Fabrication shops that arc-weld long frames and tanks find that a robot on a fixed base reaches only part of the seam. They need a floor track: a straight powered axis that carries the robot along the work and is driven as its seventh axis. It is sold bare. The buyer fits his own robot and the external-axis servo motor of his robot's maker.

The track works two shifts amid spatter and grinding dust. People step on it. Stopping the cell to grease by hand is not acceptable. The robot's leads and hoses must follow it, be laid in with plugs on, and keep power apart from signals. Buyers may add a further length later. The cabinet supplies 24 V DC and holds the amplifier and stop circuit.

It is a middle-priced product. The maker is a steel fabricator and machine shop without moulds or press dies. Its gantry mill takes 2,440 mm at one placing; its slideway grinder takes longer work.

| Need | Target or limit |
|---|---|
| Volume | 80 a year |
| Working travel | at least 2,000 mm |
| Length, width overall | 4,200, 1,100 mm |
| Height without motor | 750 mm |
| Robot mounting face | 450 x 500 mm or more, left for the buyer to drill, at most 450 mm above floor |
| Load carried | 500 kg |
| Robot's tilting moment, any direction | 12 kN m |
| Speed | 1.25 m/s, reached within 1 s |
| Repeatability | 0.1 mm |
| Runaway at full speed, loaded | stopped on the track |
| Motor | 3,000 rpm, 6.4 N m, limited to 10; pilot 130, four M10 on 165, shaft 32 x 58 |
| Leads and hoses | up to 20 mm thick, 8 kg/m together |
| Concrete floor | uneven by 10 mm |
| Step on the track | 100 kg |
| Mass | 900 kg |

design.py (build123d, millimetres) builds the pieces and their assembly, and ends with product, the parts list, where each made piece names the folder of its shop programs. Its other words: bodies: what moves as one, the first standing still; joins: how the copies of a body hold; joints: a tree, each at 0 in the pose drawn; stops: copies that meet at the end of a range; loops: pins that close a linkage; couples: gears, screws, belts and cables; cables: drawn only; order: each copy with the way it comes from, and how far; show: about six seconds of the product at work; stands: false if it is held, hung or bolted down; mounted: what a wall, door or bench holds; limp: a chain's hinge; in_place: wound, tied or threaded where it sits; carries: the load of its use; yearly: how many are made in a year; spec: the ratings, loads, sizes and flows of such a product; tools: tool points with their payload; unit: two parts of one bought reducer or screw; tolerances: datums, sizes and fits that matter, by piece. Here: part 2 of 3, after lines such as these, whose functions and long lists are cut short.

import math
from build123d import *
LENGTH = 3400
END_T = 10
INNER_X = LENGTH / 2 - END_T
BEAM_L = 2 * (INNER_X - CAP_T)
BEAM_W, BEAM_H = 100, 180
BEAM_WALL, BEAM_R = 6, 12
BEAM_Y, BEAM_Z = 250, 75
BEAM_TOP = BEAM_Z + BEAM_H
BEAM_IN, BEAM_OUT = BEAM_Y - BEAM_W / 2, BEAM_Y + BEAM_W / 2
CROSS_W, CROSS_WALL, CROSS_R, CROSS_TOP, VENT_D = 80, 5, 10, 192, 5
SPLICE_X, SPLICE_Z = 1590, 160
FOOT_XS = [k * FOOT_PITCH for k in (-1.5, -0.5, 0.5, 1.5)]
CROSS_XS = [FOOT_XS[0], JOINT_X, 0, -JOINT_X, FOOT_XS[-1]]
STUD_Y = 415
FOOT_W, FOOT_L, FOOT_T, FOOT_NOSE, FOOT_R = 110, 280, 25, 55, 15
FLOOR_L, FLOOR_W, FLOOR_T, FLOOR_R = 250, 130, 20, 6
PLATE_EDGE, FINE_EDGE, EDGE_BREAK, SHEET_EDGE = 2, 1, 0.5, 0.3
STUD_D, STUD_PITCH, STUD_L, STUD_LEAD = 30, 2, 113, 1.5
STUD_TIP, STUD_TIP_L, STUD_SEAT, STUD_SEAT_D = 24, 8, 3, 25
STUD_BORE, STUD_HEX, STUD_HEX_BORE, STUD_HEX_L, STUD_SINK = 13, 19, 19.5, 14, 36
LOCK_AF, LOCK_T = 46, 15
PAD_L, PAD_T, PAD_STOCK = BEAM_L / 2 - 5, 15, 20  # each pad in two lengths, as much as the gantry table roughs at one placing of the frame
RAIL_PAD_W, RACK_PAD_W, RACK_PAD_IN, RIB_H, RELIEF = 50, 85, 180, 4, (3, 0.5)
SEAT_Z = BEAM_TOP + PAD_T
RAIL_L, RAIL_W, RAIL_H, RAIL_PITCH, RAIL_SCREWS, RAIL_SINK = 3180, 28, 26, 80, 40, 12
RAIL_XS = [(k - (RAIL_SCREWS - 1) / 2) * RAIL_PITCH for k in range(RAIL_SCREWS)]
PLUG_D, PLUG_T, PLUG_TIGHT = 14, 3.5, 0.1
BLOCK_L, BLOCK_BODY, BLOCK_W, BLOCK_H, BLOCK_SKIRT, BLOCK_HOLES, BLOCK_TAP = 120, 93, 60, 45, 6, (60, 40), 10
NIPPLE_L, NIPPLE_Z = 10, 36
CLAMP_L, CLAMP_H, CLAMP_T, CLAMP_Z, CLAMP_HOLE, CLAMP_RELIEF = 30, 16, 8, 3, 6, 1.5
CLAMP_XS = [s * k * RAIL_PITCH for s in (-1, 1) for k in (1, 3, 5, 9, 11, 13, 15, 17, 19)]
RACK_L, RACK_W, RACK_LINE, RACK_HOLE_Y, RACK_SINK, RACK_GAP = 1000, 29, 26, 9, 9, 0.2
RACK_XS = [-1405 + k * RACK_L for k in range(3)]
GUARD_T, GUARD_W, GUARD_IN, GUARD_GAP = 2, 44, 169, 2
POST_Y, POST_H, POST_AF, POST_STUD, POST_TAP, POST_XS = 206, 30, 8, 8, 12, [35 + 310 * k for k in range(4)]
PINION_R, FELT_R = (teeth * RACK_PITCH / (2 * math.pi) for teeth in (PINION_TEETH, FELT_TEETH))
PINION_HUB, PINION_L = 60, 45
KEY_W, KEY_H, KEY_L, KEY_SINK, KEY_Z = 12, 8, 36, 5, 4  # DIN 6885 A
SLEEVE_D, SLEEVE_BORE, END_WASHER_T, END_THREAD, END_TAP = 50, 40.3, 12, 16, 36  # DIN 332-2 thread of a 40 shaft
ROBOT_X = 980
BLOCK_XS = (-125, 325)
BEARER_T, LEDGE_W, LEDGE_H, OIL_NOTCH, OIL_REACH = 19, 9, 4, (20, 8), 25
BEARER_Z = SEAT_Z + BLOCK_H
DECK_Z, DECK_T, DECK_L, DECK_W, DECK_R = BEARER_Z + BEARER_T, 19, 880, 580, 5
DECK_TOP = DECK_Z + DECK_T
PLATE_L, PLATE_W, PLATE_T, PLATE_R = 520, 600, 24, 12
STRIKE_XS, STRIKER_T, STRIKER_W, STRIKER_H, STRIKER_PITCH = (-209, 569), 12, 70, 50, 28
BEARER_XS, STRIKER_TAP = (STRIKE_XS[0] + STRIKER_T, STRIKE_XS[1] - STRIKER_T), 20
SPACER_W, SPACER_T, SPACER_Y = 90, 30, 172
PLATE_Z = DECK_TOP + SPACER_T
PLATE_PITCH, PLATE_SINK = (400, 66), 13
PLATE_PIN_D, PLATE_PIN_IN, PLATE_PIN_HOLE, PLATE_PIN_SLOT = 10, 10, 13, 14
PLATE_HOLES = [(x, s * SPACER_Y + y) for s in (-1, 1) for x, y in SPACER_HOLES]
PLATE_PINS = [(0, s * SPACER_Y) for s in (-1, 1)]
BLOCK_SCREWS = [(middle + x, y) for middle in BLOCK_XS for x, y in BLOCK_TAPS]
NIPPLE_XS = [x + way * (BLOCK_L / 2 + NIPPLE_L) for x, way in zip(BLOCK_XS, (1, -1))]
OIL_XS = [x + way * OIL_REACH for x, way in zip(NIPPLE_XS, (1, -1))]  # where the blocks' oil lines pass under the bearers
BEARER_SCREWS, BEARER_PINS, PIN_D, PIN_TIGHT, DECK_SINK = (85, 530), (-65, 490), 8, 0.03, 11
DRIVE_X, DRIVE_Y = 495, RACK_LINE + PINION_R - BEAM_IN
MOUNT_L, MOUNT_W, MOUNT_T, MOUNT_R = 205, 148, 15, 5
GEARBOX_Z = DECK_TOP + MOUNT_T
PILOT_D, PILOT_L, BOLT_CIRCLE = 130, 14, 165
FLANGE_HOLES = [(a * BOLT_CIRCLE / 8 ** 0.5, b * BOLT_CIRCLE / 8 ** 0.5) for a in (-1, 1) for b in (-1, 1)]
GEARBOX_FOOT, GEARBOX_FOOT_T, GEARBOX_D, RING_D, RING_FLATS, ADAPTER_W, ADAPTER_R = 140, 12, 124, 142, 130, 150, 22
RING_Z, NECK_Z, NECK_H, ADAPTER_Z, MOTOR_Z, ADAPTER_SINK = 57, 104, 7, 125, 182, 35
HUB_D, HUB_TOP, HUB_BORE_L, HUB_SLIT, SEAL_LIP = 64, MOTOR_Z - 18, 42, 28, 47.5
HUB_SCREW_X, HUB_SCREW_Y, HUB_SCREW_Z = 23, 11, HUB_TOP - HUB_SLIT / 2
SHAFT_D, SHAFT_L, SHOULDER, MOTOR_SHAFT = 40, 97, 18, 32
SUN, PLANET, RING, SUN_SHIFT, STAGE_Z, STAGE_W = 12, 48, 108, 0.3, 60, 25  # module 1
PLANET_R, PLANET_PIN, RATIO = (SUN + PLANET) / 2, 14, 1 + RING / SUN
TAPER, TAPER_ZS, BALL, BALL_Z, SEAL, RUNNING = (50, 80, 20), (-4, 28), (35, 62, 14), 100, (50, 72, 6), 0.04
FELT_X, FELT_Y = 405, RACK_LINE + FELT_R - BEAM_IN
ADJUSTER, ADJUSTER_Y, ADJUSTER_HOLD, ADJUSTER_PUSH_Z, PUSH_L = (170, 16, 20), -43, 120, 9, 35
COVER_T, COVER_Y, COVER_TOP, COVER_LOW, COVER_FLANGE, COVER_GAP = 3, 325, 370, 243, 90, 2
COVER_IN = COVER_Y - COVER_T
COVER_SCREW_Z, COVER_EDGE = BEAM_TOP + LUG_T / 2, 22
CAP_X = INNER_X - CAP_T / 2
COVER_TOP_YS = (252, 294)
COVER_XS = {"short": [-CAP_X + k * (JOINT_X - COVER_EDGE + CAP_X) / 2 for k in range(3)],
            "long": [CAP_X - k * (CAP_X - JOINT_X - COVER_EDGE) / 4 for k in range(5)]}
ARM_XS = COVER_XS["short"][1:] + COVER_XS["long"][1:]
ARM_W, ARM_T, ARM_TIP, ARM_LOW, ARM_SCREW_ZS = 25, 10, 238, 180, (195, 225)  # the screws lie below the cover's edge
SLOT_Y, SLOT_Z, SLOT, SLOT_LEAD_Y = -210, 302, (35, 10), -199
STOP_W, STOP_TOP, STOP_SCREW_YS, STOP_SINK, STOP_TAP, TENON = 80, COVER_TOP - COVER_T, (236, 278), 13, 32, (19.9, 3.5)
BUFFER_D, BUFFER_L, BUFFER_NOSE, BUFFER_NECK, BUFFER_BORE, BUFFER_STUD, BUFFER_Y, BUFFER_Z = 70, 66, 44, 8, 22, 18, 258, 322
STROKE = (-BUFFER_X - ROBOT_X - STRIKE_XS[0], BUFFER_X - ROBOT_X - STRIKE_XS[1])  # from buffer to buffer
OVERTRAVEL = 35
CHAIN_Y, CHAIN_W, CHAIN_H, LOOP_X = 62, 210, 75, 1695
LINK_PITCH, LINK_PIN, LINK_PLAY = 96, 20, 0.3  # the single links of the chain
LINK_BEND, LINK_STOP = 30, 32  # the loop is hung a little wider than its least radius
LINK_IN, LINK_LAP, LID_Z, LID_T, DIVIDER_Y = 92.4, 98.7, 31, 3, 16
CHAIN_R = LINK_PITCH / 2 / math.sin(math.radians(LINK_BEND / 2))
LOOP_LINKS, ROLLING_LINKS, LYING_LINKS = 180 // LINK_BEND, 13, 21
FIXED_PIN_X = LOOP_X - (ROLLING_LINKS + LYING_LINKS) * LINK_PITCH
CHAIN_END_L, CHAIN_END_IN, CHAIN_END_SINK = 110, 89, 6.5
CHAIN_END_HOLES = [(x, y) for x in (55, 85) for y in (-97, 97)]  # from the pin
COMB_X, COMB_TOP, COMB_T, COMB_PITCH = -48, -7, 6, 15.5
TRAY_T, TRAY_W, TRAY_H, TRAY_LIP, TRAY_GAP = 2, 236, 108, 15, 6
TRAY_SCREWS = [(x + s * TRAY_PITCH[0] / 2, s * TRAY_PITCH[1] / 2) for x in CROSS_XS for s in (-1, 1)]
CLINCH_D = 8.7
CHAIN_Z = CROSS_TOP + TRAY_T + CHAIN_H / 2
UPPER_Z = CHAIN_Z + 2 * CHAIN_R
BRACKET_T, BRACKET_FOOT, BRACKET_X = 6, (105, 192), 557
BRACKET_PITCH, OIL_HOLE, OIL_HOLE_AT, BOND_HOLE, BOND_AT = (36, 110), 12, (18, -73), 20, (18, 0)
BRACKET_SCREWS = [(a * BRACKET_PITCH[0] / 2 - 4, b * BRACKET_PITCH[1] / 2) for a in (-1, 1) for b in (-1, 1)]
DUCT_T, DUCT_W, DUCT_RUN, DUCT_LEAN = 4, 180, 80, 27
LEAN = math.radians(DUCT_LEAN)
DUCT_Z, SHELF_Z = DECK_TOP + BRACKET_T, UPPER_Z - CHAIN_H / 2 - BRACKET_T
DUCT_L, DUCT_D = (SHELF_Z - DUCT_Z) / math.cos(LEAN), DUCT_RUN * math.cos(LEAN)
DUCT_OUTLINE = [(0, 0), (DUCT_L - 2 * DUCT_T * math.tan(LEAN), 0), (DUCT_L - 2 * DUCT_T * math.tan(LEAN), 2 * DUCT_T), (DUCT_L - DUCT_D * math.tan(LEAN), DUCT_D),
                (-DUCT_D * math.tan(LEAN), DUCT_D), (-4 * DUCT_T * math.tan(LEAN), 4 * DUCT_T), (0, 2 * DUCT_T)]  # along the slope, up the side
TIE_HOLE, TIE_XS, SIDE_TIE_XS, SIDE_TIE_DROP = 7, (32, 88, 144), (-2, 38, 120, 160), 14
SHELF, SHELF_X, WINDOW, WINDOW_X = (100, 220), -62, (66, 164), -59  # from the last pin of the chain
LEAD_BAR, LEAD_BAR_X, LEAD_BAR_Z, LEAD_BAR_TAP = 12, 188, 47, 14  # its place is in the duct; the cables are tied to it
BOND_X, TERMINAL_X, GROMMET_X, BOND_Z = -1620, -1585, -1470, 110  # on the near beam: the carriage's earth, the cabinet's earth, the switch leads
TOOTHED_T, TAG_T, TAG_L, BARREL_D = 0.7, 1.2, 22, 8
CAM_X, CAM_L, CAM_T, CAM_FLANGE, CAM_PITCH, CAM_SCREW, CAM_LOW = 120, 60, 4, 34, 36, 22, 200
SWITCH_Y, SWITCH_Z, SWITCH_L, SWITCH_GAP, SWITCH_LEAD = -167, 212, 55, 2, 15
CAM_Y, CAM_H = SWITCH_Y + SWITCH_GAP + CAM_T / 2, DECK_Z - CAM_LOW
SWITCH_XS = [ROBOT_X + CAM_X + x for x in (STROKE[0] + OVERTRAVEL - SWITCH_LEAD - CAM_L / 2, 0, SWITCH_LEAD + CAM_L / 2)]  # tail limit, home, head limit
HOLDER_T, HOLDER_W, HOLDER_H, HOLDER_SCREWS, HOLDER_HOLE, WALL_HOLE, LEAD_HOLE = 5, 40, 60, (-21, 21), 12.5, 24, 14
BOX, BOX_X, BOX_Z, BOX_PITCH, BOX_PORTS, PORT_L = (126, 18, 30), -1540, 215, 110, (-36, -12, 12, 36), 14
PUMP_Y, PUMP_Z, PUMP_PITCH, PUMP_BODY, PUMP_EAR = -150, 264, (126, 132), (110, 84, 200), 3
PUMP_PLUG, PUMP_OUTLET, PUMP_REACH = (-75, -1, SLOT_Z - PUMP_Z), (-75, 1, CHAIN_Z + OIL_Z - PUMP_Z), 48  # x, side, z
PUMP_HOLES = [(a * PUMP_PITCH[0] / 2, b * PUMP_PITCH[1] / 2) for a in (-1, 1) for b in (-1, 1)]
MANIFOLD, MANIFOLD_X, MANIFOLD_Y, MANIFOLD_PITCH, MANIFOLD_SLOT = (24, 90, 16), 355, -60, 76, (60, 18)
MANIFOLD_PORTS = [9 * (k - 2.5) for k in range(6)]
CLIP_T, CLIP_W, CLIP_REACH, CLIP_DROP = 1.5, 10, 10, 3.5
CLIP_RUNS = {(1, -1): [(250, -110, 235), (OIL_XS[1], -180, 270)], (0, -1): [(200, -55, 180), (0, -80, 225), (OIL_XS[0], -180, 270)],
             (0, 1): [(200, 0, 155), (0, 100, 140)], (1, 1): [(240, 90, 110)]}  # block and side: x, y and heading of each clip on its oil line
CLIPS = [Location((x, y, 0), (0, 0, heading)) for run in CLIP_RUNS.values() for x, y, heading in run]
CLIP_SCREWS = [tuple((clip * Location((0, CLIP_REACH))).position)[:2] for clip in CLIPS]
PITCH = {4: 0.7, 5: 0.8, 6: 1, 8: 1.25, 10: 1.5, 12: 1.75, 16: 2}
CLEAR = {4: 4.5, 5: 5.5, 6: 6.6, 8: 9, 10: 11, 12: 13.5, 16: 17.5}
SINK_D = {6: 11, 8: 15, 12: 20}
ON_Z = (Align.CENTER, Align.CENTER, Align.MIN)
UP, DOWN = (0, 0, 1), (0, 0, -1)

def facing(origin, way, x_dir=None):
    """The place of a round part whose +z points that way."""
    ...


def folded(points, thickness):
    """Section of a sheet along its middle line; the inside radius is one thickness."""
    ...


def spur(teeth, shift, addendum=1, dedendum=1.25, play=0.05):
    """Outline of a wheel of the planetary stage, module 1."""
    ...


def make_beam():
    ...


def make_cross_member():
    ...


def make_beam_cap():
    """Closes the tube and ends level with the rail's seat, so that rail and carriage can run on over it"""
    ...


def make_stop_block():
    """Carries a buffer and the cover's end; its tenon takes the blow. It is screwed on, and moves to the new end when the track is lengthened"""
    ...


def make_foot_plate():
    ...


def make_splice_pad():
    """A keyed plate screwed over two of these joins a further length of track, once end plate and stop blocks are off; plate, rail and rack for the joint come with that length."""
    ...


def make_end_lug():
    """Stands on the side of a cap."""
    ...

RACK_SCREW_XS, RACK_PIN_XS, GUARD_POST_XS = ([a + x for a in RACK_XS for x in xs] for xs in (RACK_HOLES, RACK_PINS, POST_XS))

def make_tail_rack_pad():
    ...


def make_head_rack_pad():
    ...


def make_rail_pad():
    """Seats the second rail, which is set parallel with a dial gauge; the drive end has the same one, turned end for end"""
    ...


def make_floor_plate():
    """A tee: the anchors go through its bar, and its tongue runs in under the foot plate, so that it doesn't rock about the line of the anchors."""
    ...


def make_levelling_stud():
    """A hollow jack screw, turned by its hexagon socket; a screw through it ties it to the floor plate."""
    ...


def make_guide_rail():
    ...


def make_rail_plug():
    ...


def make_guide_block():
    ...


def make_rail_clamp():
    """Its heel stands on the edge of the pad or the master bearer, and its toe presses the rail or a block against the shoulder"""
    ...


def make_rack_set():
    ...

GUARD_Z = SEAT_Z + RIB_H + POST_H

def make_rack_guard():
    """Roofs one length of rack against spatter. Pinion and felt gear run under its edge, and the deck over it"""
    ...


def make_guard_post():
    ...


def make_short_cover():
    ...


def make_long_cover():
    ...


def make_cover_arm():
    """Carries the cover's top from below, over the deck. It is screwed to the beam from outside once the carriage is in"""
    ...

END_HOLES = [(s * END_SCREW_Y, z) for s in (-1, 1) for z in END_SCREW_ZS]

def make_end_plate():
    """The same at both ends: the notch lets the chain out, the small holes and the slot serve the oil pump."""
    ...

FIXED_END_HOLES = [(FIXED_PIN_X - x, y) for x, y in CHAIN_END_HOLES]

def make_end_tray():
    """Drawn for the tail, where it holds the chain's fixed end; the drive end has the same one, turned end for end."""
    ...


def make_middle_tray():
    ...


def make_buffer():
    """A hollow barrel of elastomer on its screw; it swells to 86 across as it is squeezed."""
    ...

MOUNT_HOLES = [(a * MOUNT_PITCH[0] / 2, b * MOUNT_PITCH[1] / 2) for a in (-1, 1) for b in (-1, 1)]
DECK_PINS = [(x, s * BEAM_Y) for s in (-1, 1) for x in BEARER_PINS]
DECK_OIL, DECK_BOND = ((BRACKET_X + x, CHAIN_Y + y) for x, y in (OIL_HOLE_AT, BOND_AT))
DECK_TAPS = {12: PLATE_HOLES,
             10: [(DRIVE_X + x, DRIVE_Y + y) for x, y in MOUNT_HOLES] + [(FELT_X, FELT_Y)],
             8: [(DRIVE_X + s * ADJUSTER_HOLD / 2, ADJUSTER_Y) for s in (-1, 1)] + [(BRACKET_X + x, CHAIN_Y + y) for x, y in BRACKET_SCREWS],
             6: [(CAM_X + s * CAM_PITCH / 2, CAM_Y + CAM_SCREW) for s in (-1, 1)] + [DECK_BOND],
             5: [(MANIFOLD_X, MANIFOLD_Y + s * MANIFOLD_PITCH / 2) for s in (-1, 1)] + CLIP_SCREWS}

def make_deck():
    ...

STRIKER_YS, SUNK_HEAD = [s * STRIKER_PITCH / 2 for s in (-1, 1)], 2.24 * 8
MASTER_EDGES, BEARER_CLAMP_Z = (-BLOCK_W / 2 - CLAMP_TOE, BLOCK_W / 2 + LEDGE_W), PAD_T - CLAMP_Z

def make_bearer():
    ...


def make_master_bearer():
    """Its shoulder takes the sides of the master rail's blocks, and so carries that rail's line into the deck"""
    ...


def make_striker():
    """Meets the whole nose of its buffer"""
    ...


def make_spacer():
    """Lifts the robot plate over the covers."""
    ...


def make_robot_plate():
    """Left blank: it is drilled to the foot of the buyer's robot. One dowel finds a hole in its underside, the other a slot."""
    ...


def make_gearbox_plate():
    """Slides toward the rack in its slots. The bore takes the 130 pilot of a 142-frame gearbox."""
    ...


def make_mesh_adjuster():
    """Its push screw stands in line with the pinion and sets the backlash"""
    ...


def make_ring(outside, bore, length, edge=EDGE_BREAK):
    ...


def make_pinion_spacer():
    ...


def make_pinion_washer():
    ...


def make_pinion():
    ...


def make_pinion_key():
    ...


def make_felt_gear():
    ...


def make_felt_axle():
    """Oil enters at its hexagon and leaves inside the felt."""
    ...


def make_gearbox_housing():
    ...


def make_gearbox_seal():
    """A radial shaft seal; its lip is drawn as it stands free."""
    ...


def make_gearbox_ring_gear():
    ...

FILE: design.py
def make_motor_adapter():
    """Takes a servo motor with a 130 pilot and four M10 on a 165 circle."""
    with BuildPart() as p:
        with BuildSketch(Plane.XY.offset(ADAPTER_Z)):
            RectangleRounded(ADAPTER_W, ADAPTER_W, ADAPTER_R)
        extrude(amount=MOTOR_Z - ADAPTER_Z)
        with Locations((0, 0, MOTOR_Z)):
            CounterBoreHole(70 / 2, PILOT_D / 2, ADAPTER_SINK)
        chamfer(p.faces().sort_by(Axis.Z)[-1].edges(), 1)
        with Locations(*[(x, y, MOTOR_Z) for x, y in FLANGE_HOLES]):
            Hole(10 / 2, 22)
        with Locations(facing((HUB_SCREW_X, ADAPTER_W / 2, HUB_SCREW_Z), (0, 1, 0))):
            Hole(6, ADAPTER_W / 2)  # the key reaches the clamp screw here
    return p.part


KEY_MIDDLE = KEY_Z + KEY_L / 2 - SHAFT_L


def make_gearbox_output():
    """Output shaft and planet carrier."""
    low, high = TAPER_ZS
    with BuildPart() as p:
        for d, z0, z1 in ((SHAFT_D, -SHAFT_L, -SHOULDER), (TAPER[0] - RUNNING, -SHOULDER, STAGE_Z - 4), (60, low - 3, low - RUNNING), (60, high + TAPER[2] + RUNNING, STAGE_Z - 4),
                          (RING - 6, STAGE_Z - 9, STAGE_Z - 0.1), (RING - 6, STAGE_Z + STAGE_W + 0.1, STAGE_Z + STAGE_W + 8)):
            with Locations((0, 0, z0)):
                Cylinder(d / 2, z1 - z0, align=ON_Z)
        chamfer(p.faces().sort_by(Axis.Z)[0].edges(), 1)
        with BuildSketch(Plane.XY.offset(STAGE_Z - 1)):
            with PolarLocations(PLANET_R, 3):
                Circle(PLANET_PIN / 2)
            with PolarLocations(42, 3, 60):
                Circle(8)
        extrude(amount=STAGE_W + 2)
        with Locations((0, 0, STAGE_Z + STAGE_W + 8)):
            Hole(10, STAGE_W + 10)
        with BuildSketch(Plane.YZ.offset(SHAFT_D / 2 - KEY_SINK)):
            with Locations((0, KEY_MIDDLE)):
                SlotOverall(KEY_L, KEY_W, rotation=90)
        extrude(amount=KEY_H, mode=Mode.SUBTRACT)
        with Locations(facing((0, 0, -SHAFT_L), DOWN)):
            Hole(END_THREAD / 2, END_TAP)
    return p.part


def make_gearbox_planet():
    with BuildPart() as p:
        extrude(spur(PLANET, -SUN_SHIFT), amount=STAGE_W, dir=UP)
        Hole(PLANET_PIN / 2 + RUNNING / 2)
    return p.part


def make_gearbox_input():
    """Sun, input shaft and the slit hub. It grips 40 mm of a 32 x 58 motor shaft, or 32 mm of a 24 x 50 one in a slit bush."""
    with BuildPart() as p:
        extrude(Plane.XY.offset(STAGE_Z) * spur(SUN, SUN_SHIFT), amount=STAGE_W + 2, dir=UP)
        for d, z0, z1 in ((16, STAGE_Z + STAGE_W + 2, BALL_Z), (42, BALL_Z - 3, BALL_Z - RUNNING), (BALL[0] - RUNNING, BALL_Z - 3, ADAPTER_Z),
                          (42, BALL_Z + BALL[2] + RUNNING, ADAPTER_Z), (HUB_D, ADAPTER_Z, HUB_TOP)):
            with Locations((0, 0, z0)):
                Cylinder(d / 2, z1 - z0, align=ON_Z)
        with Locations((0, 0, HUB_TOP)):
            Hole(MOTOR_SHAFT / 2, HUB_BORE_L)
        with Locations((HUB_SCREW_X, 0, HUB_TOP - HUB_SLIT)):
            Box(MOTOR_SHAFT, 2, HUB_SLIT, align=ON_Z, mode=Mode.SUBTRACT)
        with Locations(facing((HUB_SCREW_X, HUB_D / 2, HUB_SCREW_Z), (0, 1, 0))):
            CounterBoreHole(CLEAR[6] / 2, SINK_D[6] / 2, HUB_D / 2 - HUB_SCREW_Y, HUB_D / 2)
            Hole(6 / 2, HUB_D)
    return p.part


# ======== Cable chain: x runs from the fixed end to the carriage, z toward the inside of the loop

def chain_body(x0, x1, fork, tongue):
    """A closed length of chain: a fork with eyes at x0 or a plain mouth, a tongue with pins at x1 or a plain mouth."""
    r, stop = CHAIN_H / 2, math.tan(math.radians(LINK_STOP / 2 + 0.05))
    pins = [(x, 0) for x, has in ((x0, fork), (x1, tongue)) if has]
    back = (LID_Z + LID_T) * stop
    with BuildPart() as p:
        with BuildSketch(Plane.XZ.offset(LINK_IN)):  # side plate, cut back where it stops the bend
            with Locations(((x0 + x1) / 2, 0)):
                Rectangle(x1 - x0, CHAIN_H)
            with Locations(*pins):
                Polygon((0, 0), (r * stop, r), (-r * stop, r), align=None, mode=Mode.SUBTRACT)
                Circle(r)
        extrude(amount=CHAIN_W / 2 - LINK_IN)
        with BuildSketch(Plane.XZ):  # the outer lids butt when it is straight, the inner ones when it is bent
            for z, gap in ((-LID_Z - LID_T, 0.1), (LID_Z, back)):
                with Locations((x0 + gap * fork, z)):
                    Rectangle(x1 - x0 - gap * (fork + tongue), LID_T, align=Align.MIN)
        extrude(amount=LINK_IN)
        if tongue:
            with BuildSketch(Plane.XZ):  # aprons that keep spatter out of the gaps between the lids
                with Locations((x1, 0)):
                    Polygon((0, 0), (-12, -r), (r * 0.65, -r), align=None)
                    Polygon((0, 0), (14, r), (-22, r), align=None)
                    Circle(LID_Z - LINK_PLAY, mode=Mode.INTERSECT)
                    Circle(LID_Z - LINK_PLAY - LID_T, mode=Mode.SUBTRACT)
                with Locations((x1 - 6, -LID_Z + 1), (x1 - 13.5, LID_Z - 2)):
                    Rectangle(5, 6)
            extrude(amount=LINK_IN)
            with BuildSketch(Plane.XZ.offset(LINK_LAP - LINK_PLAY / 2)):
                with Locations((x1, 0)):
                    Circle(r + LINK_PLAY)
                    Circle(LINK_PIN / 2, mode=Mode.SUBTRACT)
            extrude(amount=10, mode=Mode.SUBTRACT)
        if fork:
            with Locations(facing((x0, LINK_PLAY - LINK_IN, 0), (0, -1, 0))):
                Cylinder(r + LINK_PLAY, LINK_LAP - LINK_IN + 1.5 * LINK_PLAY, align=ON_Z, mode=Mode.SUBTRACT)
                Cylinder((LINK_PIN + LINK_PLAY) / 2, 20, align=ON_Z, mode=Mode.SUBTRACT)
        mirror(about=Plane.XZ)
    return p.part


def make_chain_link():
    with BuildPart() as p:
        add(chain_body(0, LINK_PITCH, True, True))
        with Locations((LINK_PITCH / 2, DIVIDER_Y)):
            Box(20, LID_T, 2 * LID_Z)  # parts power from signals
    return p.part


def chain_end(way):
    """The end that lies toward -x of its pin is the fixed one."""
    with BuildPart() as p:
        add(chain_body(*sorted((0, way * CHAIN_END_L)), way > 0, way < 0))
        with Locations(*[(way * (CHAIN_END_L + 42) / 2, s * (CHAIN_END_IN + LINK_IN) / 2) for s in (-1, 1)]):
            Box(CHAIN_END_L - 42, LINK_IN - CHAIN_END_IN, CHAIN_H)
        with Locations(*[facing((way * x, y, -way * CHAIN_H / 2), (0, 0, -way)) for x, y in CHAIN_END_HOLES]):
            CounterBoreHole(CLEAR[6] / 2, SINK_D[6] / 2, CHAIN_END_SINK)
    return p.part


def make_chain_fixed_end():
    with BuildPart() as p:
        add(chain_end(-1))
        with BuildSketch(Plane.XY.offset(COMB_TOP)):  # the comb that the cables are tied to
            with Locations((COMB_X, 0)):
                Rectangle(12, 2 * CHAIN_END_IN)
            with Locations((COMB_X - 10, 0)), GridLocations(0, COMB_PITCH, 1, 11):
                Rectangle(10, 7)
        extrude(amount=-COMB_T)
    return p.part


def make_chain_moving_end():
    with BuildPart() as p:
        add(chain_end(1))
        with Locations((-WINDOW_X, 0, LID_Z)):
            Box(*WINDOW, 3 * LID_T, mode=Mode.SUBTRACT)
    return p.part


def chain_pins(shift):
    """(x, z, heading) of each pin from the first that turns, with the loop rolled back by shift."""
    def path(s):
        turn = min(max(s / CHAIN_R, 0), math.pi)
        return LOOP_X - shift + CHAIN_R * math.sin(turn) + min(s, 0) - max(s - math.pi * CHAIN_R, 0), CHAIN_Z + CHAIN_R * (1 - math.cos(turn))
    along, pins, heading = shift - ROLLING_LINKS * LINK_PITCH, [], 0
    for _ in range(ROLLING_LINKS + LOOP_LINKS):
        here, step = path(along), LINK_PITCH
        for _ in range(12):
            step += LINK_PITCH - math.dist(here, path(along + step))
        along += step
        there = path(along)
        heading = math.degrees(math.atan2(abs(there[1] - here[1]), there[0] - here[0]))
        pins.append((*here, heading))
    return pins + [(*path(along), 180)]


def chain_bends(shift):
    headings = [0] + [heading for x, z, heading in chain_pins(shift)]
    return [b - a for a, b in zip(headings, headings[1:-1])]


# ======== Chain bracket: an open channel with holes for cable ties

def make_bracket_foot():
    with BuildPart() as p:
        with BuildSketch():
            RectangleRounded(*BRACKET_FOOT, 5)
        extrude(amount=BRACKET_T)
        with Locations(*BRACKET_SCREWS):
            Hole(CLEAR[8] / 2)
        with Locations(OIL_HOLE_AT):
            Hole(OIL_HOLE / 2)
        with Locations(BOND_AT):
            Hole(BOND_HOLE / 2)  # the deck's earth lug lies in it
    return p.part


def channel(width, depth, thickness):
    y = (width - thickness) / 2
    return [(-y, depth), (-y, thickness / 2), (y, thickness / 2), (y, depth)]


def make_bracket_duct():
    """x runs up the slope, z from the web toward the open side."""
    with BuildPart() as p:
        extrude(Plane.YZ * folded(channel(DUCT_W, DUCT_D, DUCT_T), DUCT_T), amount=DUCT_L, both=True)
        with BuildSketch(Plane.XZ):
            Polygon(*DUCT_OUTLINE, align=None)
        extrude(amount=DUCT_W, both=True, mode=Mode.INTERSECT)
        with Locations(*[(x, 0) for x in TIE_XS], *[facing((x, 0, DUCT_D - SIDE_TIE_DROP), (0, 1, 0)) for x in SIDE_TIE_XS]):
            Hole(TIE_HOLE / 2)
        with Locations(facing((LEAD_BAR_X, 0, LEAD_BAR_Z), (0, 1, 0))):
            Hole(CLEAR[6] / 2)
    return p.part


def make_lead_bar():
    """Lies between the duct's sides; it is unscrewed to let thick plugs through."""
    with BuildPart() as p:
        Box(LEAD_BAR, DUCT_W - 2 * DUCT_T, LEAD_BAR)
        with Locations(*[facing((0, s * (DUCT_W / 2 - DUCT_T), 0), (0, s, 0)) for s in (-1, 1)]):
            Hole(6 / 2, LEAD_BAR_TAP)
    return p.part


SHELF_HOLES = [(-x - SHELF_X, y) for x, y in CHAIN_END_HOLES]


def make_bracket_shelf():
    with BuildPart() as p:
        with BuildSketch():
            RectangleRounded(*SHELF, 5)
            with Locations((WINDOW_X - SHELF_X, 0)):
                RectangleRounded(*WINDOW, 6, mode=Mode.SUBTRACT)
        extrude(amount=BRACKET_T)
        with Locations(*SHELF_HOLES):
            Hole(6 / 2)
    return p.part


# ======== Switches, earth and oil

def make_switch_holder():
    """Closes a hole in the beam's wall. The switch looks sideways from under the rack, and its lead stays inside the tube."""
    with BuildPart() as p:
        with BuildSketch():
            RectangleRounded(HOLDER_W, HOLDER_H, 3)
        extrude(amount=HOLDER_T)
        Hole(HOLDER_HOLE / 2)
        with Locations(*[(0, y) for y in HOLDER_SCREWS]):
            Hole(CLEAR[6] / 2)
    return p.part


CAM_SECTION = [(0, -CAM_H), (0, -CAM_T / 2), (CAM_FLANGE, -CAM_T / 2)]


def make_switch_cam():
    with BuildPart() as p:
        extrude(Plane.YZ * folded(CAM_SECTION, CAM_T), amount=CAM_L / 2, both=True)
        with Locations(*[(s * CAM_PITCH / 2, CAM_SCREW) for s in (-1, 1)]):
            Hole(CLEAR[6] / 2, CAM_T)
    return p.part


def make_proximity_switch():
    with BuildPart() as p:
        with Locations((0, 0, -SWITCH_L)):
            Cylinder(12 / 2, SWITCH_L, align=ON_Z)
        chamfer(p.edges().filter_by(GeomType.CIRCLE), EDGE_BREAK)
    return p.part


def make_switch_box():
    """Four M12 ports that look down, and at its end the socket for the trunk lead."""
    with BuildPart() as p:
        Box(*BOX, align=(Align.CENTER, Align.MIN, Align.CENTER))
        with Locations(*[facing((x, BOX[1] / 2, -BOX[2] / 2), DOWN) for x in BOX_PORTS], facing((-BOX[0] / 2, BOX[1] / 2, 0), (-1, 0, 0))):
            Cylinder(7, PORT_L, align=ON_Z)
        with Locations(*[facing((s * BOX_PITCH / 2, 0, 0), (0, 1, 0)) for s in (-1, 1)]):
            Hole(CLEAR[4] / 2)
    return p.part


def make_oil_pump():
    """Tank, pump head, filler cap, socket and outlet; it hangs on its four ears."""
    deep, wide, high = PUMP_BODY
    with BuildPart() as p:
        with BuildSketch(Plane.YZ):
            with GridLocations(0, PUMP_PITCH[1], 1, 2):
                RectangleRounded(PUMP_PITCH[0] + 20, 20, 5)
            with Locations(*PUMP_HOLES):
                Circle(CLEAR[6] / 2, mode=Mode.SUBTRACT)
        extrude(amount=-PUMP_EAR)
        for inset, z0, z1 in ((2, -high / 2, high / 4), (0, high / 4, high / 2)):
            with BuildSketch(Plane.XY.offset(z0)):
                with Locations((-deep / 2, 0)):
                    RectangleRounded(deep - 2 * inset, wide - 2 * inset, 10)
            extrude(amount=z1 - z0)
        with Locations((-0.85 * deep, -20, high / 2)):
            Cylinder(10, 14, align=ON_Z)
        with Locations(*[facing((x, side * wide / 4, z), (0, side, 0)) for x, side, z in (PUMP_PLUG, PUMP_OUTLET)]):
            Cylinder(7, PUMP_REACH - wide / 4, align=ON_Z)
    return p.part


LUG_MOUTH = facing((7 + BARREL_D / 2, 0, TAG_L), UP)


def make_earth_lug():
    """A crimped ring terminal for 16 mm2."""
    with BuildPart() as p:
        with BuildSketch():
            Circle(12 / 2)
            Rectangle(8, 7, align=(Align.MIN, Align.CENTER))
        extrude(amount=TAG_T)
        with Locations((7, 0)):
            Box(TAG_T, 7, 14, align=(Align.MIN, Align.CENTER, Align.MIN))
        with Locations(LUG_MOUTH):
            Cylinder(BARREL_D / 2, 10, align=(Align.CENTER, Align.CENTER, Align.MAX))
        Hole(6.4 / 2, TAG_T)
    return p.part


def make_grommet(hole, wall, bore):
    """Pushed in until its lip snaps over the wall, whose far face is z = 0."""
    with BuildPart() as p:
        Cone(hole / 2 + 0.8, hole / 2 - 1, 3, align=ON_Z)
        with Locations((0, 0, -wall)):
            Cylinder(hole / 2, wall, align=ON_Z)
        with Locations((0, 0, -wall - 2)):
            Cylinder(hole / 2 + 2, 2, align=ON_Z)
        Hole(bore / 2)
    return p.part


def make_slot_grommet():
    """Its ribs are drawn as they stand free; it grips the pump's lead."""
    with BuildPart() as p:
        for grow, z, height in ((6, 0, 2), (0, -END_T, END_T), (1.2, -4, 1.5), (1.2, -8, 1.5)):
            with BuildSketch(Plane.XY.offset(z)):
                SlotOverall(SLOT[0] + grow, SLOT[1] + grow)
            extrude(amount=height)
        with Locations((SLOT_LEAD_Y - SLOT_Y, 0)):
            Hole(5 / 2)
    return p.part


def make_tube_clip():
    """A P-clip under the deck; the tube runs along x."""
    with BuildPart() as p:
        with BuildSketch(Plane.YZ):
            with Locations((0, -CLIP_T)):
                Rectangle(CLIP_REACH + CLIP_W / 2, CLIP_T, align=Align.MIN)
            with Locations((0, -CLIP_DROP)):
                Circle(CLIP_DROP)
                Circle(4 / 2, mode=Mode.SUBTRACT)
        extrude(amount=CLIP_W / 2, both=True)
        with Locations((0, CLIP_REACH)):
            Hole(CLEAR[5] / 2)
    return p.part


def make_oil_distributor():
    with BuildPart() as p:
        Box(*MANIFOLD, align=ON_Z)
        with Locations(*[facing((0, y, 0), DOWN) for y in MANIFOLD_PORTS]):
            Cylinder(3.5, 10, align=ON_Z)
        with GridLocations(0, MANIFOLD_PITCH, 1, 2):
            Hole(CLEAR[5] / 2)
    return p.part


# ======== Standard parts

def make_cap_screw(d, length):
    """ISO 4762"""
    head, key = {4: (7, 3), 5: (8.5, 4), 6: (10, 5), 8: (13, 6), 10: (16, 8), 12: (18, 10), 16: (24, 14)}[d]
    with BuildPart() as p:
        Cylinder(head / 2, d, align=ON_Z)
        with Locations((0, 0, -length)):
            Cylinder(d / 2, length, align=ON_Z)
        with BuildSketch(Plane.XY.offset(d)):
            RegularPolygon(key / 2, 6, major_radius=False)
        extrude(amount=-0.55 * d, mode=Mode.SUBTRACT)
    return p.part


def make_button_screw(d, length):
    """ISO 7380"""
    head, key, high = {5: 9.5, 6: 10.5, 10: 17.5}[d], {5: 3, 6: 4, 10: 6}[d], 0.55 * d
    with BuildPart() as p:
        with BuildSketch(Plane.XZ):
            with BuildLine():
                Polyline((0.4 * d, high), (0, high), (0, -length), (d / 2, -length), (d / 2, 0), (head / 2, 0), (head / 2, 0.15 * high))
                RadiusArc((head / 2, 0.15 * high), (0.4 * d, high), -0.7 * head)
            make_face()
        revolve(axis=Axis.Z)
        with BuildSketch(Plane.XY.offset(high)):
            RegularPolygon(key / 2, 6, major_radius=False)
        extrude(amount=-0.7 * high, mode=Mode.SUBTRACT)
    return p.part


def make_sunk_screw(d, length):
    """ISO 10642"""
    with BuildPart() as p:
        with BuildSketch(Plane.XZ):
            Polygon((0, 0), (0, -length), (d / 2, -length), (d / 2, -0.62 * d), (1.12 * d, 0), align=None)
        revolve(axis=Axis.Z)
        with BuildSketch():
            RegularPolygon(5 / 2, 6, major_radius=False)
        extrude(amount=-0.4 * d, mode=Mode.SUBTRACT)
    return p.part


def make_set_screw(d, length):
    """ISO 4026"""
    with BuildPart() as p:
        with Locations((0, 0, -length)):
            Cylinder(d / 2, length, align=ON_Z)
        with BuildSketch():
            RegularPolygon(d / 4, 6, major_radius=False)
        extrude(amount=-d / 2, mode=Mode.SUBTRACT)
    return p.part


def make_nut(d, flats, height):
    with BuildPart() as p:
        with BuildSketch():
            RegularPolygon(flats / 2, 6, major_radius=False)
            Circle(d / 2, mode=Mode.SUBTRACT)
        extrude(amount=height)
    return p.part


def make_clinch_nut():
    with BuildPart() as p:
        Cylinder(11 / 2, 4, align=ON_Z)
        with Locations((0, 0, -0.9)):
            Cylinder(CLINCH_D / 2, 0.9, align=ON_Z)
        Hole(6 / 2)
    return p.part


def make_dowel(d, length):
    """ISO 2338"""
    with BuildPart() as p:
        Cylinder(d / 2, length, align=ON_Z)
        chamfer(p.edges().filter_by(GeomType.CIRCLE), d / 10)
    return p.part


# ======== Places

def at(x, y, z, turn=0):
    return Location((x, y, z), (0, 0, turn))


def riding(x, y, z, turn=0):
    """A place on the carriage."""
    return at(ROBOT_X + x, y, z, turn)


FLIP = Location((0, 0, 0), (180, 0, 0))
SIDES = (at(0, 0, 0), at(0, 0, 0, 180))  # what is drawn for the near side, and the same turned to the far side
CORNERS = [(a, b) for b in (-1, 1) for a in (-1, 1)]
FEET = [at(x, b * STUD_Y, 0, 90 + 90 * b) for b in (-1, 1) for x in FOOT_XS]
COVER_SCREWS = ([facing((x, -COVER_Y, COVER_SCREW_Z), (0, -1, 0)) for xs in COVER_XS.values() for x in xs]
                + [at(s * CAP_X, -y, COVER_TOP) for s in (-1, 1) for y in COVER_TOP_YS])
RAIL_SPOTS = [(x, b * BEAM_Y) for b in (-1, 1) for x in RAIL_XS]
CLAMPS = [*[facing((x, -RACK_PAD_IN - RACK_PAD_W - CLAMP_T, BEAM_TOP + CLAMP_Z), (0, 1, 0), x_dir=(-1, 0, 0)) for x in CLAMP_XS],  # along the master rail
          *[facing((ROBOT_X + x, MASTER_EDGES[0] - BEAM_Y - CLAMP_T, BEARER_Z + BEARER_CLAMP_Z), (0, 1, 0), x_dir=(1, 0, 0)) for x in BLOCK_XS]]  # at its blocks
CAPS = [facing((a * CAP_X, 0, 0), (b, 0, 0), x_dir=(0, b, 0)) for a, b in CORNERS]
HOLDERS = [facing((x, -BEAM_IN, SWITCH_Z), (0, 1, 0), x_dir=(1, 0, 0)) for x in SWITCH_XS]
GEARBOX = riding(DRIVE_X, DRIVE_Y, GEARBOX_Z)
PINION = riding(DRIVE_X, DRIVE_Y, SEAT_Z, -90)
OUTPUT = GEARBOX * at(0, 0, 0, -90)
PLANETS = [OUTPUT * at(0, 0, STAGE_Z, 120 * k) * at(PLANET_R, 0, 0, 180 / PLANET) for k in range(3)]
DUCT = Location(Plane((ROBOT_X + BRACKET_X + DUCT_RUN / 2, CHAIN_Y, DUCT_Z), x_dir=(math.sin(LEAN), 0, math.cos(LEAN)), z_dir=(-math.cos(LEAN), 0, math.sin(LEAN))))
GROMMET = riding(*DECK_OIL, DUCT_Z)
STRIKERS = [facing((ROBOT_X + BEARER_XS[a > 0], b * BUFFER_Y, BEARER_Z + BEARER_T / 2), (a, 0, 0), x_dir=(0, a, 0)) for a, b in CORNERS]
ON_WASHER, ON_LUG = at(0, 0, TOOTHED_T), at(0, 0, TAG_T)
EARTH_SEATS = [*[facing((x, -BEAM_IN, BOND_Z), (0, 1, 0), x_dir=DOWN) for x in (TERMINAL_X, BOND_X)], riding(*DECK_BOND, DECK_TOP, -90)]  # a toothed washer bites into each
EARTH_LUGS = [seat * ON_WASHER for seat in EARTH_SEATS[1:]]
PINS = chain_pins(0)
LINKS = [at(FIXED_PIN_X + k * LINK_PITCH, CHAIN_Y, CHAIN_Z) for k in range(LYING_LINKS)] + [Location((x, CHAIN_Y, z), (0, -heading, 0)) for x, z, heading in PINS[:-1]]
PUSH_Y = DRIVE_Y + MOUNT_W / 2

if __name__ == "__main__":
    beam, cross_member, beam_cap, foot_plate, splice_pad, cover_arm = make_beam(), make_cross_member(), make_beam_cap(), make_foot_plate(), make_splice_pad(), make_cover_arm()
    rail_pad, floor_plate, stud, lock_nut = make_rail_pad(), make_floor_plate(), make_levelling_stud(), make_nut(STUD_D, LOCK_AF, LOCK_T)
    rail, plug, block, clamp, buffer = make_guide_rail(), make_rail_plug(), make_guide_block(), make_rail_clamp(), make_buffer()
    short_cover, long_cover, end_plate, end_tray, spacer = make_short_cover(), make_long_cover(), make_end_plate(), make_end_tray(), make_spacer()
    holder, switch, thin_nut, link, planet = make_switch_holder(), make_proximity_switch(), make_nut(12, 18, 6), make_chain_link(), make_gearbox_planet()
    stop_block, end_lug, guard, post, earth_lug = make_stop_block(), make_end_lug(), make_rack_guard(), make_guard_post(), make_earth_lug()
    taper_bearing, washer, clinch_nut, m10_nut = make_ring(TAPER[1], TAPER[0], TAPER[2]), make_ring(20, 10.5, 2, 0.1), make_clinch_nut(), make_nut(10, 16, 8.4)
    pin_8, pin_10, sunk_screw = make_dowel(PIN_D, 30), make_dowel(PLATE_PIN_D, 50), make_sunk_screw(8, 25)
    striker, clip, toothed_washer = make_striker(), make_tube_clip(), make_ring(11, 6.4, TOOTHED_T, 0.1)
    cap = {size: make_cap_screw(*size) for size in ((4, 25), (5, 16), (5, 30), (6, 12), (6, 30), (6, 75), (8, 20), (8, 25), (8, 30), (8, 35), (10, 35), (10, 40), (12, 55), (12, 90), (12, 110), (16, 40))}
    button = {size: make_button_screw(*size) for size in ((5, 10), (10, 25))}
    assembly = Compound(children=[
        *[side * at(0, -BEAM_Y, BEAM_Z + BEAM_H / 2) * beam for side in SIDES],  # Beam
        *[at(x, 0, CROSS_TOP - CROSS_W / 2) * cross_member for x in CROSS_XS],  # Cross member
        *[place * beam_cap for place in CAPS],  # Beam cap
        *[foot * at(0, 0, BEAM_Z - FOOT_T) * foot_plate for foot in FEET],  # Foot plate
        *[facing((a * SPLICE_X, b * BEAM_OUT, SPLICE_Z), (0, b, 0), x_dir=(1, 0, 0)) * splice_pad for a, b in CORNERS],  # Splice pad
        *[side * at(x, 0, 0) * cover_arm for side in SIDES for x in ARM_XS],  # Cover arm
        *[side * facing((x, -COVER_IN, z), (0, -1, 0)) * cap[6, 30] for side in SIDES for x in ARM_XS for z in ARM_SCREW_ZS],  # Arm screw
        *[facing((a * CAP_X, b * COVER_IN, COVER_SCREW_Z), (0, b, 0), x_dir=(1, 0, 0)) * end_lug for a, b in CORNERS],  # End lug
        at(-PAD_L / 2, -BEAM_Y, BEAM_TOP) * make_tail_rack_pad(),  # Tail rack pad-1
        at(PAD_L / 2, -BEAM_Y, BEAM_TOP) * make_head_rack_pad(),  # Head rack pad-1
        *[at(0, BEAM_Y, BEAM_TOP) * side * at(-PAD_L / 2, 0, 0) * rail_pad for side in SIDES],  # Rail pad
        *[foot * floor_plate for foot in FEET],  # Floor plate
        *[foot * at(0, 0, FLOOR_T - STUD_SEAT) * stud for foot in FEET],  # Levelling stud
        *[foot * at(0, 0, BEAM_Z - FOOT_T - LOCK_T) * lock_nut for foot in FEET],  # Stud lock nut
        *[foot * at(0, 0, FLOOR_T - STUD_SEAT + STUD_L - STUD_SINK) * cap[12, 90] for foot in FEET],  # Tie screw
        *[at(0, b * BEAM_Y, SEAT_Z) * rail for b in (-1, 1)],  # Guide rail
        *[at(x, y, SEAT_Z + RAIL_H - RAIL_SINK) * cap[8, 25] for x, y in RAIL_SPOTS],  # Rail screw
        *[at(x, y, SEAT_Z + RAIL_H - PLUG_T) * plug for x, y in RAIL_SPOTS],  # Rail plug
        *[place * clamp for place in CLAMPS],  # Rail clamp
        *[place * at(0, CLAMP_HOLE, 0) * FLIP * cap[5, 16] for place in CLAMPS],  # Clamp screw
        at(0, -BEAM_IN, SEAT_Z) * make_rack_set(),  # Rack set-1
        *[at(x, RACK_HOLE_Y - BEAM_IN, SEAT_Z + RACK_W - RACK_SINK) * cap[8, 30] for x in RACK_SCREW_XS],  # Rack screw
        *[at(x, RACK_HOLE_Y - BEAM_IN, SEAT_Z - 12) * pin_8 for x in RACK_PIN_XS],  # Rack dowel
        *[at(x, -POST_Y, SEAT_Z + RIB_H) * post for x in GUARD_POST_XS],  # Guard post

        *[at(x, 0, GUARD_Z) * guard for x in RACK_XS],  # Rack guard
        *[at(x, -POST_Y, GUARD_Z + GUARD_T) * button[5, 10] for x in GUARD_POST_XS],  # Guard screw
        *[place * stop_block for place in CAPS],  # Stop block
        *[at(a * CAP_X, b * y, STOP_TOP - STOP_SINK) * cap[12, 110] for a, b in CORNERS for y in STOP_SCREW_YS],  # Stop screw
        *[facing((a * BEAM_L / 2, b * BUFFER_Y, BUFFER_Z), (-a, 0, 0)) * buffer for a, b in CORNERS],  # Buffer
        *[place * holder for place in HOLDERS],  # Switch holder
        *[place * at(0, y, HOLDER_T) * cap[6, 12] for place in HOLDERS for y in HOLDER_SCREWS],  # Holder screw
        *[place * at(0, 0, BEAM_IN + SWITCH_Y) * switch for place in HOLDERS],  # Proximity switch
        *[place * at(0, 0, z) * thin_nut for z in (HOLDER_T, -6) for place in HOLDERS],  # Switch nut
        facing((GROMMET_X, -BEAM_IN - BEAM_WALL, BOND_Z), (0, -1, 0)) * make_grommet(WALL_HOLE, BEAM_WALL, LEAD_HOLE),  # Lead grommet-1
        at(BOX_X, -BEAM_IN, BOX_Z) * make_switch_box(),  # Switch box-1
        *[facing((BOX_X + s * BOX_PITCH / 2, BOX[1] - BEAM_IN, BOX_Z), (0, 1, 0)) * cap[4, 25] for s in (-1, 1)],  # Box screw
        *[at(0, CHAIN_Y, CROSS_TOP) * side * end_tray for side in SIDES],  # End tray
        at(0, CHAIN_Y, CROSS_TOP) * make_middle_tray(),  # Middle tray-1
        *[at(x, CHAIN_Y + y, CROSS_TOP + TRAY_T) * button[5, 10] for x, y in TRAY_SCREWS],  # Tray screw
        *[at(x, CHAIN_Y + y, CROSS_TOP) * FLIP * clinch_nut for x, y in FIXED_END_HOLES],  # Tray nut
        *[facing((x, 0, 0), (1, 0, 0), x_dir=(0, 1, 0)) * end_plate for x in (-LENGTH / 2, INNER_X)],  # End plate
        *[facing((a * LENGTH / 2, y, z), (a, 0, 0)) * button[10, 25] for a in (-1, 1) for y, z in END_HOLES],  # End screw
        *[side * short_cover for side in SIDES],  # Short cover
        *[side * long_cover for side in SIDES],  # Long cover
        *[side * place * button[5, 10] for side in SIDES for place in COVER_SCREWS],  # Cover screw
        at(-LENGTH / 2, PUMP_Y, PUMP_Z) * make_oil_pump(),  # Oil pump-1
        *[facing((-LENGTH / 2 - PUMP_EAR, PUMP_Y + y, PUMP_Z + z), (-1, 0, 0)) * cap[6, 12] for y, z in PUMP_HOLES],  # Pump screw
        facing((-LENGTH / 2, SLOT_Y, SLOT_Z), (-1, 0, 0), x_dir=(0, 1, 0)) * make_slot_grommet(),  # Slot grommet-1
        *[riding(x, b * BEAM_Y, SEAT_Z, turn) * block for b in (-1, 1) for x, turn in zip(BLOCK_XS, (0, 180))],  # Guide block
        riding(0, -BEAM_Y, BEARER_Z) * make_master_bearer(),  # Master bearer-1
        riding(0, BEAM_Y, BEARER_Z) * make_bearer(),  # Bearer-1
        *[place * striker for place in STRIKERS],  # Striker
        *[place * at(x, 0, STRIKER_T) * sunk_screw for place in STRIKERS for x in STRIKER_YS],  # Striker screw
        riding(0, 0, DECK_Z) * make_deck(),  # Deck-1
        *[riding(x, y, DECK_Z - 15) * pin_8 for x, y in DECK_PINS],  # Bearer dowel
        *[riding(x, b * BEAM_Y, DECK_TOP - DECK_SINK) * cap[8, 25] for b in (-1, 1) for x in BEARER_SCREWS],  # Bearer screw
        *[riding(x, b * BEAM_Y + y, DECK_TOP - DECK_SINK) * cap[8, 35] for b in (-1, 1) for x, y in BLOCK_SCREWS],  # Block screw
        *[riding(0, b * SPACER_Y, DECK_TOP) * spacer for b in (-1, 1)],  # Spacer
        *[riding(x, y, PLATE_Z + PLATE_PIN_IN - 50) * pin_10 for x, y in PLATE_PINS],  # Plate dowel
        riding(0, 0, PLATE_Z) * make_robot_plate(),  # Robot plate-1
        *[riding(x, y, PLATE_Z + PLATE_T - PLATE_SINK) * cap[12, 55] for x, y in PLATE_HOLES],  # Plate screw
        riding(CAM_X, CAM_Y, DECK_Z) * make_switch_cam(),  # Switch cam-1
        *[riding(x, y, DECK_Z - CAM_T) * FLIP * cap[6, 12] for x, y in DECK_TAPS[6][:2]],  # Cam screw
        *[riding(0, 0, DECK_Z) * place * clip for place in CLIPS],  # Tube clip
        *[riding(x, y, DECK_Z - CLIP_T) * FLIP * button[5, 10] for x, y in CLIP_SCREWS],  # Clip screw
        riding(FELT_X, FELT_Y, DECK_Z) * make_felt_axle(),  # Felt axle-1
        riding(FELT_X, FELT_Y, SEAT_Z, -90) * make_felt_gear(),  # Felt gear-1
        riding(MANIFOLD_X, MANIFOLD_Y, DECK_TOP) * make_oil_distributor(),  # Oil distributor-1
        *[riding(x, y, DECK_TOP + MANIFOLD[2]) * cap[5, 30] for x, y in DECK_TAPS[5][:2]],  # Distributor screw
        riding(DRIVE_X, DRIVE_Y, DECK_TOP) * make_gearbox_plate(),  # Gearbox plate-1
        *[GEARBOX * at(x, y, 0) * washer for x, y in MOUNT_HOLES],  # Mount washer
        *[GEARBOX * at(x, y, 2) * cap[10, 35] for x, y in MOUNT_HOLES],  # Mount screw
        *[GEARBOX * at(x, y, -MOUNT_T) * FLIP * cap[10, 40] for x, y in FLANGE_HOLES],  # Gearbox screw
        *[GEARBOX * at(x, y, GEARBOX_FOOT_T) * m10_nut for x, y in FLANGE_HOLES],  # Gearbox nut
        GEARBOX * make_gearbox_housing(),  # Gearbox housing-1
        GEARBOX * make_gearbox_ring_gear(),  # Gearbox ring gear-1
        GEARBOX * make_motor_adapter(),  # Gearbox adapter-1
        GEARBOX * at(0, 0, -PILOT_L) * make_gearbox_seal(),  # Gearbox seal-1
        *[GEARBOX * at(0, 0, z) * taper_bearing for z in TAPER_ZS],  # Gearbox output bearing
        GEARBOX * at(0, 0, BALL_Z) * make_ring(BALL[1], BALL[0], BALL[2]),  # Gearbox input bearing-1
        OUTPUT * make_gearbox_output(),  # Gearbox output shaft-1
        *[place * planet for place in PLANETS],  # Gearbox planet
        GEARBOX * make_gearbox_input(),  # Gearbox input shaft-1
        GEARBOX * facing((HUB_SCREW_X, HUB_SCREW_Y, HUB_SCREW_Z), (0, 1, 0)) * make_cap_screw(6, 25),  # Gearbox clamp screw-1
        OUTPUT * at(SHAFT_D / 2 - KEY_SINK, 0, KEY_MIDDLE) * make_pinion_key(),  # Pinion key-1
        PINION * make_pinion(),  # Pinion-1
        PINION * at(0, 0, PINION_L) * make_pinion_spacer(),  # Pinion spacer-1
        PINION * at(0, 0, -END_WASHER_T) * make_pinion_washer(),  # Pinion washer-1
        PINION * at(0, 0, -END_WASHER_T) * FLIP * cap[END_THREAD, 40],  # Pinion screw with thread lock-1
        riding(DRIVE_X, ADJUSTER_Y, DECK_TOP) * make_mesh_adjuster(),  # Mesh adjuster-1
        *[riding(x, y, DECK_TOP + ADJUSTER[2]) * cap[8, 35] for x, y in DECK_TAPS[8][:2]],  # Adjuster screw
        facing((ROBOT_X + DRIVE_X, PUSH_Y + PUSH_L, DECK_TOP + ADJUSTER_PUSH_Z), (0, 1, 0)) * make_set_screw(8, PUSH_L),  # Push screw-1
        facing((ROBOT_X + DRIVE_X, ADJUSTER_Y + ADJUSTER[1] / 2, DECK_TOP + ADJUSTER_PUSH_Z), (0, 1, 0), x_dir=(1, 0, 0)) * make_nut(8, 13, 6.8),  # Push nut-1
        riding(BRACKET_X, CHAIN_Y, DECK_TOP) * make_bracket_foot(),  # Bracket foot-1
        DUCT * make_bracket_duct(),  # Bracket duct-1
        DUCT * at(LEAD_BAR_X, 0, LEAD_BAR_Z) * make_lead_bar(),  # Lead bar-1
        *[DUCT * facing((LEAD_BAR_X, s * DUCT_W / 2, LEAD_BAR_Z), (0, s, 0)) * cap[6, 12] for s in (-1, 1)],  # Lead bar screw
        at(LOOP_X + SHELF_X, CHAIN_Y, SHELF_Z) * make_bracket_shelf(),  # Bracket shelf-1
        *[riding(x, y, DUCT_Z) * cap[8, 20] for x, y in DECK_TAPS[8][2:]],  # Bracket screw
        at(FIXED_PIN_X, CHAIN_Y, CHAIN_Z) * make_chain_fixed_end(),  # Chain fixed end-1
        *[place * link for place in LINKS],  # Chain link
        Location((LOOP_X, CHAIN_Y, UPPER_Z), (0, 180, 0)) * make_chain_moving_end(),  # Chain moving end-1
        *[at(pin - x, CHAIN_Y + y, z + CHAIN_H / 2 - CHAIN_END_SINK) * cap[6, 75] for pin, z in ((FIXED_PIN_X, CHAIN_Z), (LOOP_X, UPPER_Z)) for x, y in CHAIN_END_HOLES],  # Chain screw
        GROMMET * make_grommet(OIL_HOLE, BRACKET_T, 6.5),  # Tube grommet-1
        *[place * toothed_washer for place in EARTH_SEATS],  # Earth lock washer
        *[place * earth_lug for place in EARTH_LUGS],  # Angled earth lug
        EARTH_SEATS[0] * ON_WASHER * cap[6, 12],  # Earth screw-1
        *[place * ON_LUG * cap[6, 12] for place in EARTH_LUGS],  # Bonding screw
    ])


# ======== The product

def copies(name, count, first=1, step=1):
    return [f"{name}-{first + k * step}" for k in range(count)]


def made(folder, finish, material="mild steel S235", **more):
    return {"folder": folder, "material": material, "finish": finish, **more}


def bought(name, material, finish, grams=None, **more):
    return {"bought": name, "material": material, "finish": finish, **({"grams": grams} if grams else {}), **more}


def thread(male, d, start, end, pitch=None):
    return {"male": male, "d": d, "pitch": pitch or PITCH[d], "from": start, "to": end}


def put(names, way=UP, travel=150, **more):
    return {"put": [names] if isinstance(names, str) else names, "from": list(way), "travel": travel, **more}


YELLOW, GREY, WHITE, DARK, ZINC, STEEL = "#f4e61e paint", "#b2b2b6 paint", "#ececea paint", "#3c3c3e paint", "zinc steel", "alloy steel 42CrMo4"
TRAY_GREY = "#8c8d90 paint"
GEAR_UNIT = "planetary gearbox, 142 frame, 10:1, 450 N m, at most 3 arc minutes of play, with adapter for the buyer's servo motor"
GUIDE_UNIT = "profile rail guide size 30 (HGR30 rail, 3180 long, with two long HGH30HA blocks)"
CHAIN_UNIT = "closed cable chain 56 x 185 inside, pitch 96, R175, with lids that open, end brackets and strain-relief comb"
FELT_UNIT = "felt lubricating gear, module 3, 18 teeth, left hand, on its axle"
HINGES = [f"chain {k + 1}" for k in range(ROLLING_LINKS + LOOP_LINKS)]
REST = chain_bends(0)
TURN = -math.degrees(1 / PINION_R)  # of the pinion, a millimetre of travel
SLID = {name: [-3 * RAIL_PITCH, 0, 0] for name in copies("Guide block", 4)}
UNDER_BLOCK = [any(abs(x - ROBOT_X - b) < BLOCK_L / 2 + NIPPLE_L + PLUG_D for b in BLOCK_XS) for x, y in RAIL_SPOTS]
BEARERS = ["Master bearer-1", "Bearer-1"]
BLOCK_CLAMPS, BLOCK_CLAMP_SCREWS = (copies(name, len(BLOCK_XS), len(CLAMP_XS) + 1) for name in ("Rail clamp", "Clamp screw"))
GEARBOX_CASE = ["Gearbox housing-1", "Gearbox ring gear-1", "Gearbox adapter-1", "Gearbox seal-1", *copies("Gearbox output bearing", 2), "Gearbox input bearing-1"]


def on_rails(name, covered):
    return [copy for copy, under in zip(copies(name, len(RAIL_SPOTS)), UNDER_BLOCK) if under == covered]


def mouth(body, lug, way=UP):
    return spot(body, lug * LUG_MOUTH, (0, 0, 0), way)


def spot(body, place, point=(0, 0, 0), way=(1, 0, 0)):
    """A point of a cable's way, given in the coordinates of a place."""
    here = (place * Location(point)).position
    return [body, list(here), list((place * Location(Vector(point) + Vector(way))).position - here)]


def through_chain(y, d):
    """In at the mouth of the fixed end, over its comb, and on to the lead bar under the shelf."""
    bodies = ["frame"] * LYING_LINKS + HINGES
    return [*[spot("frame", LINKS[0], (x, y, COMB_TOP + d / 2 + 0.1)) for x in (-CHAIN_END_L, COMB_X - 14, COMB_X + 6)],
            *[spot(body, place, (LINK_PITCH / 2, y, 0)) for k, (body, place) in enumerate(zip(bodies, LINKS)) if k == 0 or k >= LYING_LINKS - 1],
            ["carriage", [LOOP_X + 10, CHAIN_Y + y, UPPER_Z], [-1, 0, 0]], spot("carriage", DUCT, (DUCT_L - 18, y, 38 - d / 2), (-1, 0, 0))]


def into_port(k):
    """Up into a port of the switch box."""
    return [["frame", [BOX_X + BOX_PORTS[k], BOX[1] / 2 - BEAM_IN, BOX_Z - BOX[2] / 2 - PORT_L - drop], UP] for drop in (12, 0)]


def switch_lead(k):
    """From a switch along the floor of the near beam's tube, and out through the grommet to the switch box."""
    x, y, floor, turn = SWITCH_XS[k], -BEAM_Y - 8 * k, BEAM_Z + BEAM_WALL + 3, math.radians(120 * k)
    out_x, out_z = GROMMET_X + 3.5 * math.cos(turn), BOND_Z + 3.5 * math.sin(turn)
    return {"d": 5, "finish": "black rubber", "through": [
        ["frame", [x, SWITCH_Y - SWITCH_L, SWITCH_Z], [0, -1, 0]], ["frame", [x - 20, y, SWITCH_Z - 30], [-0.6, 0, -1]],
        *[["frame", [along, y, floor], [-1, 0, 0]] for along in (x - 110, GROMMET_X + 70)],
        *[["frame", [out_x, out, out_z], [0, 1, 0]] for out in (-BEAM_IN - 14, 5 - BEAM_IN)],
        ["frame", [out_x - 18 - 8 * k, 32 - BEAM_IN + 6 * k, BOND_Z + 25], [-1 - 0.5 * k, 0, 1]], *into_port(3 - k)]}


def at_pump(x, side, z):
    return ["frame", [x - LENGTH / 2, PUMP_Y + side * PUMP_REACH, PUMP_Z + z], [0, side, 0]]


def oil_line(port, *spots):
    """From a port of the distributor, under the deck; spots are (x, y, z, direction) on the carriage."""
    start = (MANIFOLD_X, MANIFOLD_Y + MANIFOLD_PORTS[port], DECK_TOP - 10, DOWN)
    return {"d": 4, "finish": "clear", "through": [["carriage", [ROBOT_X + x, y, z], list(way)] for x, y, z, way in (start, *spots)]}


def block_line(port, k, b):
    """Through its clips to the nipple of block k on side b."""
    way, z, y = 1 - 2 * k, SEAT_Z + NIPPLE_Z, MANIFOLD_Y + MANIFOLD_PORTS[port]
    clips = [(cx, cy, DECK_Z - CLIP_DROP, (math.cos(math.radians(heading)), math.sin(math.radians(heading)), 0)) for cx, cy, heading in CLIP_RUNS[k, b]]
    under = (OIL_XS[k], BEAM_Y - 35, z + 2, (0, 1, 0)) if b > 0 else (OIL_XS[k], 35 - BEAM_Y, BEARER_Z + OIL_NOTCH[1] / 2, (0, -1, -0.3))
    return oil_line(port, (MANIFOLD_X - 25, y, z + 12, (-1, 0, 0)), *clips, under, (NIPPLE_XS[k], b * BEAM_Y, z, (-way, 0, 0)))


def rolled(shift, seconds):
    bends = {name: round(bend - rest, 6) for name, bend, rest in zip(HINGES, chain_bends(shift), REST)}
    return {"move": {"motor input": round((chain_pins(shift)[-1][0] - LOOP_X) * TURN * RATIO, 4), **bends}, "seconds": seconds, "steady": True}


SHOW_STEPS, SHOW_SECONDS, WORKING = 120, 6, -STROKE[0] - OVERTRAVEL

product = {
    "name": "Seventh-axis floor track for a welding robot (bare axis, sold without motor)",
    "yearly": 80,
    "pieces": {
        "Beam": made("beam", GREY), "Cross member": made("cross_member", GREY), "Beam cap": made("beam_cap", GREY),
        "Foot plate": made("foot_plate", WHITE, "steel S355", threads=[thread(False, STUD_D, [0, 0, FOOT_T], [0, 0, 0], STUD_PITCH)]),
        "Splice pad": made("splice_pad", WHITE), "Cover arm": made("cover_arm", GREY), "End lug": made("end_lug", GREY),
        "Tail rack pad": made("tail_rack_pad", GREY), "Head rack pad": made("head_rack_pad", GREY), "Rail pad": made("rail_pad", GREY),
        "Floor plate": made("floor_plate", DARK),
        "Levelling stud": made("levelling_stud", "blackened steel", "steel C45", threads=[thread(True, STUD_D, [0, 0, STUD_L], [0, 0, STUD_TIP_L], STUD_PITCH)]),
        "Rail clamp": made("rail_clamp", "blackened steel", "steel C45"),
        "Stop block": made("stop_block", YELLOW), "Rack guard": made("rack_guard", DARK),
        "End plate": made("end_plate", YELLOW), "Short cover": made("short_cover", YELLOW), "Long cover": made("long_cover", YELLOW),
        "End tray": made("end_tray", TRAY_GREY), "Middle tray": made("middle_tray", TRAY_GREY),
        "Switch holder": made("switch_holder", ZINC), "Switch cam": made("switch_cam", ZINC),
